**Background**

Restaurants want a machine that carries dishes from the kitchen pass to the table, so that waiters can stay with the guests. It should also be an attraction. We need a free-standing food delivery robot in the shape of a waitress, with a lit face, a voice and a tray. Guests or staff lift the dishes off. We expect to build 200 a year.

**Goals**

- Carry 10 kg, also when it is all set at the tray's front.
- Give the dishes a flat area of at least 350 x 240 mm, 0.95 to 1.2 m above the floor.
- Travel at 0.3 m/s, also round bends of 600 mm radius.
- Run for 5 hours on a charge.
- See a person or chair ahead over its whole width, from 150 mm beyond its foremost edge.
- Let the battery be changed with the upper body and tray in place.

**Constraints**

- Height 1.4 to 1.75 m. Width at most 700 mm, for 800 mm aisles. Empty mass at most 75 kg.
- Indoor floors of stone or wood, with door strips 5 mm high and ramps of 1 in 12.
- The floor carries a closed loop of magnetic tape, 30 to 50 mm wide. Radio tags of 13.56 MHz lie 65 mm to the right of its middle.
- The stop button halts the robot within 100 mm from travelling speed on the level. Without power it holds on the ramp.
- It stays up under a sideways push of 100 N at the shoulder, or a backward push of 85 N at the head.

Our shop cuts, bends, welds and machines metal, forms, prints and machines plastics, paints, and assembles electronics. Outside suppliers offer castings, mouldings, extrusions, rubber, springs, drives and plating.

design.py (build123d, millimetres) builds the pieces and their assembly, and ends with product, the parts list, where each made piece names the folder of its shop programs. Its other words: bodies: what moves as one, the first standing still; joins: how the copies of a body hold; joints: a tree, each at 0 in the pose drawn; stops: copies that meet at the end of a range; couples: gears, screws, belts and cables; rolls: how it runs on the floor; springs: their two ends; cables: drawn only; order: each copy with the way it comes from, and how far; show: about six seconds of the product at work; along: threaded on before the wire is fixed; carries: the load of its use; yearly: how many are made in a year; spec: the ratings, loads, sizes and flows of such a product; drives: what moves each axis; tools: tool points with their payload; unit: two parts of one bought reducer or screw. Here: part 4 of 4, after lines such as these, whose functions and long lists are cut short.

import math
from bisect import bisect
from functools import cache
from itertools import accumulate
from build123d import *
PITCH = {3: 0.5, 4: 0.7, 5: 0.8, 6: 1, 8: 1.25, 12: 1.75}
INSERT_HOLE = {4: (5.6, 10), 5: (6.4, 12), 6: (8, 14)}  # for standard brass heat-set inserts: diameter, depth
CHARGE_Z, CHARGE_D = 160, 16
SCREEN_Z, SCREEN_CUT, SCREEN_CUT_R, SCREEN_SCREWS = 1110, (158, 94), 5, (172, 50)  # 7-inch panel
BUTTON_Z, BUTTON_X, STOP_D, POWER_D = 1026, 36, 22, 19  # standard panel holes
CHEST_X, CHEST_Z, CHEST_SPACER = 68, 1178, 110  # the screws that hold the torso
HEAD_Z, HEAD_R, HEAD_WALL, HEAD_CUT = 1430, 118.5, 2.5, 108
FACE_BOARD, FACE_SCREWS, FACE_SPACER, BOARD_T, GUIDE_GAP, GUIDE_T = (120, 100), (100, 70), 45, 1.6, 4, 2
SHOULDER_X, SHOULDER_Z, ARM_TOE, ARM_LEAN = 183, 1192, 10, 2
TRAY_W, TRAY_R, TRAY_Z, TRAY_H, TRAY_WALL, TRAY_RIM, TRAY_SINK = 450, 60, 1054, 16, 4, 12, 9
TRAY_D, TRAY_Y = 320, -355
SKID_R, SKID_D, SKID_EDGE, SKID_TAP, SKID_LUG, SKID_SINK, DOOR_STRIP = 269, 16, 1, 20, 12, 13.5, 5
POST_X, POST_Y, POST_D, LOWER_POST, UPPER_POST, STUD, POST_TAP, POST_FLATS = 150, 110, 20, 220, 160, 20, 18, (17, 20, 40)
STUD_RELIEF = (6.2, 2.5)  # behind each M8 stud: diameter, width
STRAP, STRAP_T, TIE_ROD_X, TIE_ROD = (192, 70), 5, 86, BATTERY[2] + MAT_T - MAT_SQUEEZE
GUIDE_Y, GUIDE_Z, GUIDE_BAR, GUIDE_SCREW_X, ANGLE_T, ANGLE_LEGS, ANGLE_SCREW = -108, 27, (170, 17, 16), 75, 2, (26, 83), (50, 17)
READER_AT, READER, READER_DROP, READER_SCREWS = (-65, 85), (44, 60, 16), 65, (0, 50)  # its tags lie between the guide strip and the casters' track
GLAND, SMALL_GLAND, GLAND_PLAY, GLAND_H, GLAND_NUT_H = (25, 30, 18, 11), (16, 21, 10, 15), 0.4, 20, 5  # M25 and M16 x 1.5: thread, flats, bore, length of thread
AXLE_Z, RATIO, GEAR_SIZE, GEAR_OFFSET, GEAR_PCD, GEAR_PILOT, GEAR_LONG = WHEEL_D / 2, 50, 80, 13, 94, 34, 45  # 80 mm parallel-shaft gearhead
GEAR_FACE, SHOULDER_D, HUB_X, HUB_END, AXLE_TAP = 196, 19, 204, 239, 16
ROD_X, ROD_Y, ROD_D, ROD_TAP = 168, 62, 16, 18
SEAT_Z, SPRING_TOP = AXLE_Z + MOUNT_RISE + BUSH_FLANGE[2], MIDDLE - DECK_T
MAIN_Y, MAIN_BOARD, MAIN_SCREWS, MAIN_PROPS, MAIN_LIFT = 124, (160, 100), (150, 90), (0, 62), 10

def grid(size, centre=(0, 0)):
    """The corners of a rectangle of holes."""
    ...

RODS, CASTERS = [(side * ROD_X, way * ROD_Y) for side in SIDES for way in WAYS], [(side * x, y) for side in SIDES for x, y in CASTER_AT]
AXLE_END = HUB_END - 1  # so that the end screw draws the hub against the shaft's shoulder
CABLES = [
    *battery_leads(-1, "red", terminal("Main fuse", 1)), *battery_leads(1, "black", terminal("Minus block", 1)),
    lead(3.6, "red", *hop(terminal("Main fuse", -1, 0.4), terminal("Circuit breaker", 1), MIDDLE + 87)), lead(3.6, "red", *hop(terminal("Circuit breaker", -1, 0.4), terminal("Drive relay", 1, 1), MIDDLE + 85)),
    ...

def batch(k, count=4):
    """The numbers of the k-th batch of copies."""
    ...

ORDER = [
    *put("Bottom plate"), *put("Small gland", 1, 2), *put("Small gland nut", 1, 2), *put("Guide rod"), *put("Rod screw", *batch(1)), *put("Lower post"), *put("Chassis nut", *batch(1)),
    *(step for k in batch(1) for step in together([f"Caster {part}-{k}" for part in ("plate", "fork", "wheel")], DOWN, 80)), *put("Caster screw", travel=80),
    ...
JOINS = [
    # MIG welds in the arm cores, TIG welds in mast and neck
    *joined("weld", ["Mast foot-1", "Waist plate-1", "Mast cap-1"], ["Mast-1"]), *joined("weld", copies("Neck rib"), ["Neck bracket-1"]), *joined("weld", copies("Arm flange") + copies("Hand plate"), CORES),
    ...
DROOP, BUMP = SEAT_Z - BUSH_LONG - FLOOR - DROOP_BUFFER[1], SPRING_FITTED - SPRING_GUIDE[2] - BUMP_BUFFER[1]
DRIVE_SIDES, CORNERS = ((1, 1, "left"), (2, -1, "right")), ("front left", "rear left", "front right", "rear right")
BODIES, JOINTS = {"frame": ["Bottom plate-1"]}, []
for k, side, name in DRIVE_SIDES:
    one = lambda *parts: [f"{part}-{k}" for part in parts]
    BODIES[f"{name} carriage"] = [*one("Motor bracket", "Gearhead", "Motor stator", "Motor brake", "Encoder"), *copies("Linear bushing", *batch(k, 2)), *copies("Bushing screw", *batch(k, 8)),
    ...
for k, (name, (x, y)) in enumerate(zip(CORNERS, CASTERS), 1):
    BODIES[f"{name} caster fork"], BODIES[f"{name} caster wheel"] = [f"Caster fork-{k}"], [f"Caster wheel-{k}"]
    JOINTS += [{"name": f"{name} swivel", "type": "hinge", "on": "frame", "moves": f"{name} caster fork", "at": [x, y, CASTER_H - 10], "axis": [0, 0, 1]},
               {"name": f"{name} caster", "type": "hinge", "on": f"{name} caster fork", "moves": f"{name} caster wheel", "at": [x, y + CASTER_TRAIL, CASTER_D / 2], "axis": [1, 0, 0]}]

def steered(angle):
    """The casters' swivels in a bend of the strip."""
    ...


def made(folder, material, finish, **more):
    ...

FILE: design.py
def thread(d, start, end, male=False, pitch=None):
    return {"male": male, "d": d, "pitch": pitch or PITCH[d], "from": [0, 0, start], "to": [0, 0, end]}

def post_threads(high):
    return [thread(8, -STUD_RELIEF[1], -STUD, True), thread(8, high, high - POST_TAP)]


def spacer_threads(d, long, male=0):
    return [thread(d, 0, -male, True) if male else thread(d, 0, 3 * d), thread(d, long, long - min(3 * d, long - 1))]


def heat_set(d, long):
    return {"bought": f"brass heat-set insert M{d} x {long}, for a hole of {INSERT_HOLE[d][0]}", "material": "brass C360", "finish": "brass", "threads": [thread(d, 0, -long)]}


STEEL, ALU, BLACK, GLOSS = "mild steel S235", "aluminium 6061-T6", "dark grey paint", "#f6f5f0 paint"
MOTOR, GEARBOX = "brushless motor 24 V 60 W 3000 rpm with spring-applied brake of 0.06 N m and 500-line encoder", "spur reducer 50:1, size 80, 16 N m, 450 N across its shaft"
WHEEL, CASTER = "drive wheel 150 x 40, non-marking rubber of 65 Shore A on aluminium, keyed bore 15", "swivel castor 75 mm with soft tread, 100 high, 60 kg"
SCREEN = "7-inch serial touch screen, 12 V 4 W"

product = {
    "name": "Waitress-shaped food delivery robot",
    "yearly": 200,
    "pieces": {
        "Bottom plate": made("bottom_plate", STEEL, BLACK),
        "Middle deck": made("middle_deck", "aluminium 5052-H32", "aluminium"),
        "Top deck": made("top_deck", "aluminium 5052-H32", "aluminium"),
        "Lower post": made("lower_post", "free-cutting steel 11SMnPb30", "zinc steel", threads=post_threads(LOWER_POST)),
        "Upper post": made("upper_post", "free-cutting steel 11SMnPb30", "zinc steel", threads=post_threads(UPPER_POST)),
        "Chassis nut": {"bought": "ISO7040 M8"},
        "Deck screw": {"bought": "ISO4762 M8x16"},
        "Cable gland": {"bought": "split cable gland M25x1.5 with multi-hole insert", "material": "PA6", "finish": "black plastic", "threads": [thread(GLAND[0], 0, -GLAND[3], True, 1.5)]},
        "Gland nut": {"bought": "split locknut M25x1.5", "material": "PA6", "finish": "black plastic", "threads": [thread(GLAND[0], 0, GLAND_NUT_H, pitch=1.5)]},
        "Small gland": {"bought": "split cable gland M16x1.5, long thread", "material": "PA6", "finish": "black plastic", "threads": [thread(SMALL_GLAND[0], 0, -SMALL_GLAND[3], True, 1.5)]},
        "Small gland nut": {"bought": "split locknut M16x1.5", "material": "PA6", "finish": "black plastic", "threads": [thread(SMALL_GLAND[0], 0, GLAND_NUT_H, pitch=1.5)]},
        "Caster plate": {"bought": CASTER, "finish": "zinc steel", "grams": 110},
        "Caster fork": {"bought": CASTER, "finish": "zinc steel", "grams": 140},
        "Caster wheel": {"bought": CASTER, "finish": "grey plastic", "grams": 90},
        "Caster screw": {"bought": "ISO4762 M6x10"},
        "Skid": made("skid", ALU, "black anodised aluminium"),
        "Front skid": made("front_skid", ALU, "black anodised aluminium"),
        "Skid screw": {"bought": "ISO10642 M6x25"},
        "Battery shelf": made("battery_shelf", STEEL, BLACK),
        "Shelf stud": {"bought": "STUD M6x12"},
        "Shelf screw": {"bought": "ISO4762 M6x10"},
        "Battery mat": made("battery_mat", "foam", "black rubber"),
        "Lip pad": made("lip_pad", "foam", "black rubber"),
        "Rod sleeve": {"bought": f"rubber hose 12 x 18, {TIE_ROD} long", "material": "rubber", "finish": "black rubber"},
        "Battery": {"bought": "sealed lead-acid battery 12 V 20 Ah", "finish": "dark grey plastic", "grams": 6200},
        "Pole boot": {"bought": "insulating boot for a 12 x 6 pole", "material": "rubber", "finish": "black rubber"},
        "Tie rod": {"bought": f"hexagon spacer M6 x {TIE_ROD}, female at both ends", "material": "free-cutting steel 11SMnPb30", "finish": "zinc steel", "threads": spacer_threads(6, TIE_ROD)},
        "Battery holder": made("battery_holder", STEEL, BLACK),
        "Holder screw": {"bought": "ISO4762 M6x16"},
        "Link fuse": {"bought": "covered fuse holder with 30 A fuse, 58 V", "finish": "black plastic", "grams": 30},
        "Link fuse screw": {"bought": "ISO7045 M3x6"},
        "Battery socket": {"bought": "battery connector, 2 shrouded poles 50 A, socket", "material": "PC", "finish": "red plastic", "grams": 35},
        "Battery plug": {"bought": "battery connector, 2 shrouded poles 50 A, latching plug", "material": "PC", "finish": "red plastic", "grams": 25},
        "Battery socket screw": {"bought": "ISO7045 M3x20"},
        "Sensor bracket": made("sensor_bracket", "aluminium 5052-H32", "aluminium"),
        "Sensor bracket screw": {"bought": "ISO7380 M5x8"},
        "Guide sensor": {"bought": "magnetic guide sensor, 16 Hall elements, 12 V 0.6 W", "finish": "black plastic", "grams": 120, "threads": [{"male": False, "d": 4, "pitch": 0.7, "from": [x, 0, 0], "to": [x, -9, 0]} for x in (-GUIDE_SCREW_X, GUIDE_SCREW_X)]},
        "Guide sensor screw": {"bought": "ISO4762 M4x10"},
        "Reader standoff": {"bought": f"hexagon spacer M3 x {READER_DROP}, male and female", "material": "brass C360", "finish": "brass", "threads": spacer_threads(3, READER_DROP, 6)},
        "Tag reader": {"bought": "RFID tag reader 13.56 MHz for mounting on metal, 12 V 0.6 W", "finish": "black plastic", "grams": 45},
        "Reader screw": {"bought": "ISO7045 M3x8"},
        "Motor bracket": made("motor_bracket", STEEL, BLACK),
        "Linear bushing": {"bought": "flanged linear ball bushing LMK16L, sealed", "finish": "steel", "grams": 160},
        "Bushing screw": {"bought": "ISO4762 M4x8"},
        "Motor stator": {"bought": MOTOR, "finish": "black paint", "grams": 600},
        "Motor rotor": {"bought": MOTOR, "finish": "steel", "grams": 180},
        "Motor brake": {"bought": MOTOR, "finish": "zinc steel", "grams": 150},
        "Encoder": {"bought": MOTOR, "finish": "black plastic", "grams": 30},
        "Gearhead": {"bought": GEARBOX, "finish": "aluminium", "grams": 900},
        "Gearhead pinion": {"bought": GEARBOX, "finish": "steel", "grams": 12},
        "Gearhead shaft": {"bought": GEARBOX, "finish": "steel", "grams": 240, "threads": [thread(6, AXLE_END, AXLE_END - AXLE_TAP)]},
        "Gearhead screw": {"bought": "ISO4762 M6x65"},
        "Gearhead nut": {"bought": "ISO7040 M6"},
        "Wheel hub": {"bought": WHEEL, "material": "aluminium 6061-T6", "finish": "aluminium"},
        "Tyre": {"bought": WHEEL, "material": "rubber NR", "finish": "dark grey plastic"},
        "Wheel washer": {"bought": "large washer 6.4 x 25 x 2", "material": "mild steel S235", "finish": "zinc steel"},
        "Wheel screw": {"bought": "ISO4762 M6x16"},
        "Guide rod": {"bought": "linear shaft 16 g6 x 220, hardened and chromed, tapped M6 at both ends", "material": "hardened shaft steel", "finish": "chrome",
                      "threads": [thread(6, 0, ROD_TAP), thread(6, LOWER_POST, LOWER_POST - ROD_TAP)]},
        "Rod screw": {"bought": "ISO4762 M6x20"},
        "Droop buffer": {"bought": "rubber buffer ring 28 x 15.6 x 12", "material": "rubber", "finish": "black rubber"},
        "Spring": made("spring", "spring steel", "blackened steel"),
        "Bump buffer": {"bought": "polyurethane buffer ring 20 x 15.6 x 10, 90 Shore A", "material": "TPU", "finish": "black rubber"},
        "Spring guide": {"bought": "nylon spacer tube 20 x 16.2 x 110", "material": "PA6", "finish": "white plastic"},
        "Motor driver": {"bought": "brushless motor driver 24 V 10 A (36 V at most) with encoder input, enable input and ready output", "finish": "black paint", "grams": 260},
        "Converter 12 V": {"bought": "DC-DC converter 24 V to 12 V 3 A", "finish": "aluminium", "grams": 110},
        "Converter 5 V": {"bought": "DC-DC converter 24 V to 5 V 3 A", "finish": "aluminium", "grams": 110},
        "Unit screw": {"bought": "ISO7045 M4x6"},
        "Rail": {"bought": "top-hat rail EN 60715 35 x 7.5", "material": "galvanised steel DX51D", "finish": "zinc steel"},
        "Charge fuse": {"bought": "rail fuse holder with 6 A fuse 10 x 38", "finish": "white plastic", "grams": 60},
        "Main fuse": {"bought": "rail fuse holder with 20 A fuse 10 x 38", "finish": "white plastic", "grams": 60},
        "Logic fuse": {"bought": "rail fuse holder with 4 A fuse 10 x 38", "finish": "white plastic", "grams": 60},
        "Circuit breaker": {"bought": "rail circuit breaker 16 A DC", "finish": "white plastic", "grams": 110},
        "Inrush limiter": {"bought": "rail inrush limiter 24 V DC with MOSFET, limits to 20 A, 10 milliohm when on, conducts both ways", "finish": "grey plastic", "grams": 45},
        "Plus block": {"bought": "rail terminal block 6-way 32 A, red", "finish": "red plastic", "grams": 70},
        "Drive relay": {"bought": "rail power relay, normally open, 25 A DC, coil 12 V 2 W", "finish": "grey plastic", "grams": 150},
        "Minus block": {"bought": "rail terminal block 10-way 32 A, blue", "finish": "blue plastic", "grams": 110},
        "Brake relay": {"bought": "rail relay with varistor, changeover 6 A DC, coil 12 V 0.4 W", "finish": "grey plastic", "grams": 60},
        "Shunt regulator": {"bought": "shunt regulator 30 V 10 A for an outside resistor, fed by its bus", "finish": "aluminium", "grams": 90},
        "Brake resistor": {"bought": "wirewound resistor 3.3 ohm in aluminium case HS25", "finish": "aluminium", "grams": 14},
        "Resistor screw": {"bought": "ISO7045 M3x6"},
        "Cover socket": {"bought": "connector, 3 shrouded poles 10 A, socket", "material": "PA6", "finish": "white plastic", "grams": 8},
        "Cover plug": {"bought": "connector, 3 shrouded poles 10 A, latching plug", "material": "PA6", "finish": "white plastic", "grams": 7},
        "Cover socket screw": {"bought": "ISO7045 M3x16"},
        "Board standoff": {"bought": "hexagon spacer M3 x 10, male and female", "material": "brass C360", "finish": "brass", "threads": spacer_threads(3, MAIN_LIFT, 6)},
        "Main board": made("main_board", "FR4", "green plastic"),
        "Board screw": {"bought": "ISO7045 M3x6"},
        "Voice module": {"bought": "MP3 voice module with amplifier, 5 V 3 W", "finish": "black plastic", "grams": 40},
        "Radio module": {"bought": "radio data module 433 MHz, 5 V 0.5 W", "finish": "blue plastic", "grams": 35},
        "Mast foot": made("mast_foot", ALU, "aluminium"),
        "Mast": made("mast", ALU, "aluminium"),
        "Mast cap": made("mast_cap", ALU, "aluminium"),
        "Mast screw": {"bought": "ISO4762 M8x25"},
        "Mast grommet": {"bought": "cable grommet 18 x 24 x 3", "material": "rubber", "finish": "black rubber"},
        "Cable bush": {"bought": "flanged nylon cable bush 12 x 16 x 20", "material": "PA6", "finish": "black plastic"},
        "Shoulder plate": made("shoulder_plate", STEEL, BLACK),
        "Shoulder yoke": made("shoulder_yoke", STEEL, BLACK),
        "Shoulder screw": {"bought": "ISO4762 M6x12"},
        "Neck bracket": made("neck_bracket", "aluminium 5052-H32", BLACK),
        "Neck rib": made("neck_rib", "aluminium 5052-H32", BLACK),
        "Yoke screw": {"bought": "ISO4762 M6x20"},
        "Skirt front": made("skirt_front", "ABS", GLOSS),
        "Skirt back": made("skirt_back", "ABS", GLOSS),
        "Hatch": made("hatch", "ABS", GLOSS),
        "Hatch insert": heat_set(4, 4),
        "Hatch screw": {"bought": "ISO7380 M4x8"},
        "Seam rib": made("seam_rib", "ABS", "white plastic"),
        "Cover rib": made("cover_rib", "ABS", "white plastic"),
        "Seam pin": {"bought": "ISO2338 4x16"},
        "Sonar pod": made("sonar_pod", "PA12", "white plastic"),
        "Side sonar pod": made("side_sonar_pod", "PA12", "white plastic"),
        "Sonar": {"bought": "clip-in ultrasonic range sensor 40 kHz, 30 degree beam, 5 V 0.1 W", "finish": "black plastic", "grams": 15, "material": "ABS"},
        "Skirt block": made("skirt_block", "ABS", "white plastic"),
        "Cover block": made("cover_block", "ABS", "white plastic"),
        "Block insert": heat_set(6, 12),
        "Skirt screw": {"bought": "ISO4762 M6x20"},
        "Skirt washer": {"bought": "thick washer 5.3 x 15 x 2, captive", "material": STEEL, "finish": "zinc steel"},
        "Hem screw": {"bought": "ISO7380 M5x16"},
        "Collar washer": {"bought": "thick washer 4.3 x 12 x 1.6, captive", "material": STEEL, "finish": "zinc steel"},
        "Collar screw": {"bought": "ISO7380 M4x12"},
        "Speaker ring": made("speaker_ring", "PA12", "white plastic"),
        "Speaker": {"bought": "loudspeaker 66 mm, 4 ohm 3 W", "finish": "black paint", "grams": 110},
        "Speaker screw": {"bought": "TAPPING 2.9x9.5"},
        "Charge socket": {"bought": "panel socket GX16, 3 shrouded female poles, 7 A, for the 24 V charger with its drive inhibit", "finish": "chrome", "grams": 15, "threads": [thread(CHARGE_D, 0, -12, True, 1)]},
        "Socket nut": {"bought": "panel nut M16x1", "material": "brass C360", "finish": "chrome", "threads": [thread(CHARGE_D, 0, 3, pitch=1)]},
        "Waist ring": made("waist_ring", "ABS", "white plastic"),
        "Insert M5": heat_set(5, 10),
        "Insert M4": heat_set(4, 8),
        "Waist plate": made("waist_plate", "aluminium 5052-H32", "aluminium"),
        "Waist plate screw": {"bought": "ISO4762 M5x45"},
        "Collar bridge": made("collar_bridge", "PA12", "white plastic"),
        "Bridge screw": {"bought": "ISO4762 M5x16"},
        "Left arm core": made("left_arm_core", STEEL, BLACK),
        "Right arm core": made("right_arm_core", STEEL, BLACK),
        "Arm flange": made("arm_flange", STEEL, BLACK),
        "Dowel": {"bought": "ISO2338 5x10"},
        "Flange screw": {"bought": "ISO4762 M6x12"},
        "Arm collar": made("arm_collar", "ABS", "white plastic"),
        "Left arm outer": made("left_arm_outer", "ABS", GLOSS),
        "Left arm inner": made("left_arm_inner", "ABS", GLOSS),
        "Right arm outer": made("right_arm_outer", "ABS", GLOSS),
        "Right arm inner": made("right_arm_inner", "ABS", GLOSS),
        "Hand plate": made("hand_plate", STEEL, BLACK),
        "Left hand": made("left_hand", "PA12", GLOSS),
        "Right hand": made("right_hand", "PA12", GLOSS),
        "Tray": made("tray", "ABS", "white plastic"),
        "Tray screw": {"bought": "ISO10642 M4x8"},
        "Torso front": made("torso_front", "ABS", GLOSS),
        "Torso back": made("torso_back", "ABS", GLOSS),
        "Chest bridge": made("chest_bridge", "PA12", "white plastic"),
        "Chest standoff": {"bought": "hexagon spacer M5 x 110, male and female", "material": "free-cutting steel 11SMnPb30", "finish": "zinc steel", "threads": spacer_threads(5, CHEST_SPACER, 11)},
        "Back screw": {"bought": "ISO7380 M5x12"},
        "Waist screw": {"bought": "ISO7380 M4x10"},
        "Bow tie": made("bow_tie", "resin", "#5c1f66 paint"),
        "Bow tie screw": {"bought": "TAPPING 2.9x13"},
        "Touch screen": {"bought": SCREEN, "finish": "black plastic", "grams": 420, "threads": [{"male": False, "d": 3, "pitch": 0.5, "from": [x, y, 0], "to": [x, y, 6]} for x, y in grid(SCREEN_SCREWS)]},
        "Screen glass": {"bought": SCREEN, "finish": "#16307a plastic", "grams": 35},
        "Screen screw": {"bought": "ISO7045 M3x8"},
        "Panel socket": {"bought": "connector, 10 poles 6 A, socket", "material": "PA6", "finish": "white plastic", "grams": 10},
        "Panel plug": {"bought": "connector, 10 poles 6 A, latching plug", "material": "PA6", "finish": "white plastic", "grams": 9},
        "Stop button": {"bought": "emergency stop button 22 mm, latching, normally closed, 24 V 3 A", "finish": "red plastic", "grams": 45, "threads": [thread(STOP_D, 0, -12, True, 1)]},
        "Stop button nut": {"bought": "panel nut M22x1", "material": "brass C360", "finish": "chrome", "threads": [thread(STOP_D, 0, 4, pitch=1)]},
        "Power button": {"bought": "latching push switch 19 mm, 24 V 5 A", "finish": "chrome", "grams": 25, "threads": [thread(POWER_D, 0, -12, True, 1)]},
        "Power button nut": {"bought": "panel nut M19x1", "material": "brass C360", "finish": "chrome", "threads": [thread(POWER_D, 0, 3, pitch=1)]},
        "Release button": {"bought": "momentary push switch 19 mm, normally open, 24 V 5 A", "finish": "black plastic", "grams": 20, "threads": [thread(POWER_D, 0, -12, True, 1)]},
        "Release button nut": {"bought": "panel nut M19x1", "material": "brass C360", "finish": "chrome", "threads": [thread(POWER_D, 0, 3, pitch=1)]},
        "Head front": made("head_front", "ABS", GLOSS),
        "Head back": made("head_back", "ABS", GLOSS),
        "Face window": made("face_window", "acrylic", "#3a10e0 plastic"),
        "Face frame": made("face_frame", "PA12", "black plastic"),
        "Pad screw": {"bought": "ISO4762 M4x10"},
        "Head post": made("head_post", ALU, "aluminium"),
        "Head screw": {"bought": "ISO7380 M4x12"},
        "Face standoff": {"bought": "hexagon spacer M3 x 45, male and female", "material": "brass C360", "finish": "brass", "threads": spacer_threads(3, FACE_SPACER, 6)},
        "Face board": made("face_board", "FR4", "green plastic"),
        "Light guide": made("light_guide", "resin", "#fff0ff plastic"),
        "Face screw": {"bought": "ISO7045 M3x8"},
        "Ear lens": made("ear_lens", "acrylic", "#e4e0fa plastic"),
        "Ear lamp": {"bought": "LED disc lamp 30 mm, 12 V 0.5 W", "finish": "white plastic", "grams": 4},
    },
    "bodies": BODIES,
    "joins": JOINS,
    "joints": JOINTS,
    "stops": [{"joint": f"{name} suspension", "at": at, "between": [f"Linear bushing-{2 * k}", f"{buffer} buffer-{2 * k}"]} for k, _, name in DRIVE_SIDES for at, buffer in ((-DROOP, "Droop"), (BUMP, "Bump"))],
    "springs": [{"copy": f"Spring-{n}", "from": [f"{name} carriage", [*RODS[n - 1], SEAT_Z]], "to": ["frame", [*RODS[n - 1], SPRING_TOP]]} for k, _, name in DRIVE_SIDES for n in batch(k, 2)],
    "couples": [{"follows": f"{name} rotor", "drive": f"{name} wheel", "ratio": RATIO, "between": [f"Gearhead pinion-{k}", f"Gearhead shaft-{k}"], "unit": True} for k, _, name in DRIVE_SIDES],
    # 0.19 N m x 50 x 0.86 at the wheel; 60 rpm is 0.47 m/s
    "drives": [{"joint": f"{name} wheel", "by": [f"Motor stator-{k}", f"Motor rotor-{k}"], "rated": 8, "peak": 16, "speed": 360, "brake": True} for k, _, name in DRIVE_SIDES],
    "rolls": {"along": [0, -1, 0], "wheels": [*([f"{name} wheel", f"Tyre-{k}"] for k, _, name in DRIVE_SIDES), *([f"{name} caster", f"Caster wheel-{k}"] for k, name in enumerate(CORNERS, 1))]},
    "tools": [{"on": "Tray-1", "at": [0, TRAY_Y, TRAY_Z + TRAY_WALL], "payload_kg": 10}],
    "carries": [{"on": ["Tray-1"], "newtons": 100}],
    "cables": CABLES,
    "order": ORDER,
    "show": [{"light": True, "seconds": 0.6}, {"move": {"roll": 200}, "seconds": 1, "steady": True},
             {"move": {"roll": 320, "left suspension": DOOR_STRIP, "right suspension": DOOR_STRIP}, "seconds": 0.4, "steady": True},
             {"move": {"roll": 440, "left suspension": 0, "right suspension": 0}, "seconds": 0.4, "steady": True},
             {"move": {"roll": 650, **steered(20)}, "seconds": 0.8, "steady": True}, {"move": {"roll": 860, **steered(0)}, "seconds": 0.8, "steady": True},
             {"move": {"roll": 1000}, "seconds": 1}, {"light": True, "seconds": 1}],
    "spec": {"size": [None, None, 1550], "grams": 57000, "volts": 24, "watts": 70, "run_hours": 5,
             # the rated load set on the tray's front, and pushes at head and shoulder, which the skids catch
             "loads": [{"on": "Tray-1", "newtons": 100, "way": [0, 0, -1], "at": [0, TRAY_Y - 100, TRAY_Z + TRAY_WALL]},
                       {"on": "Head front-1", "newtons": 85, "way": [0, 1, 0], "at": [0, -90, HEAD_Z + 75]},
                       {"on": "Left arm outer-1", "newtons": 100, "way": [-1, 0, 0], "at": [SHOULDER_X + 33, 0, SHOULDER_Z]}]},
}
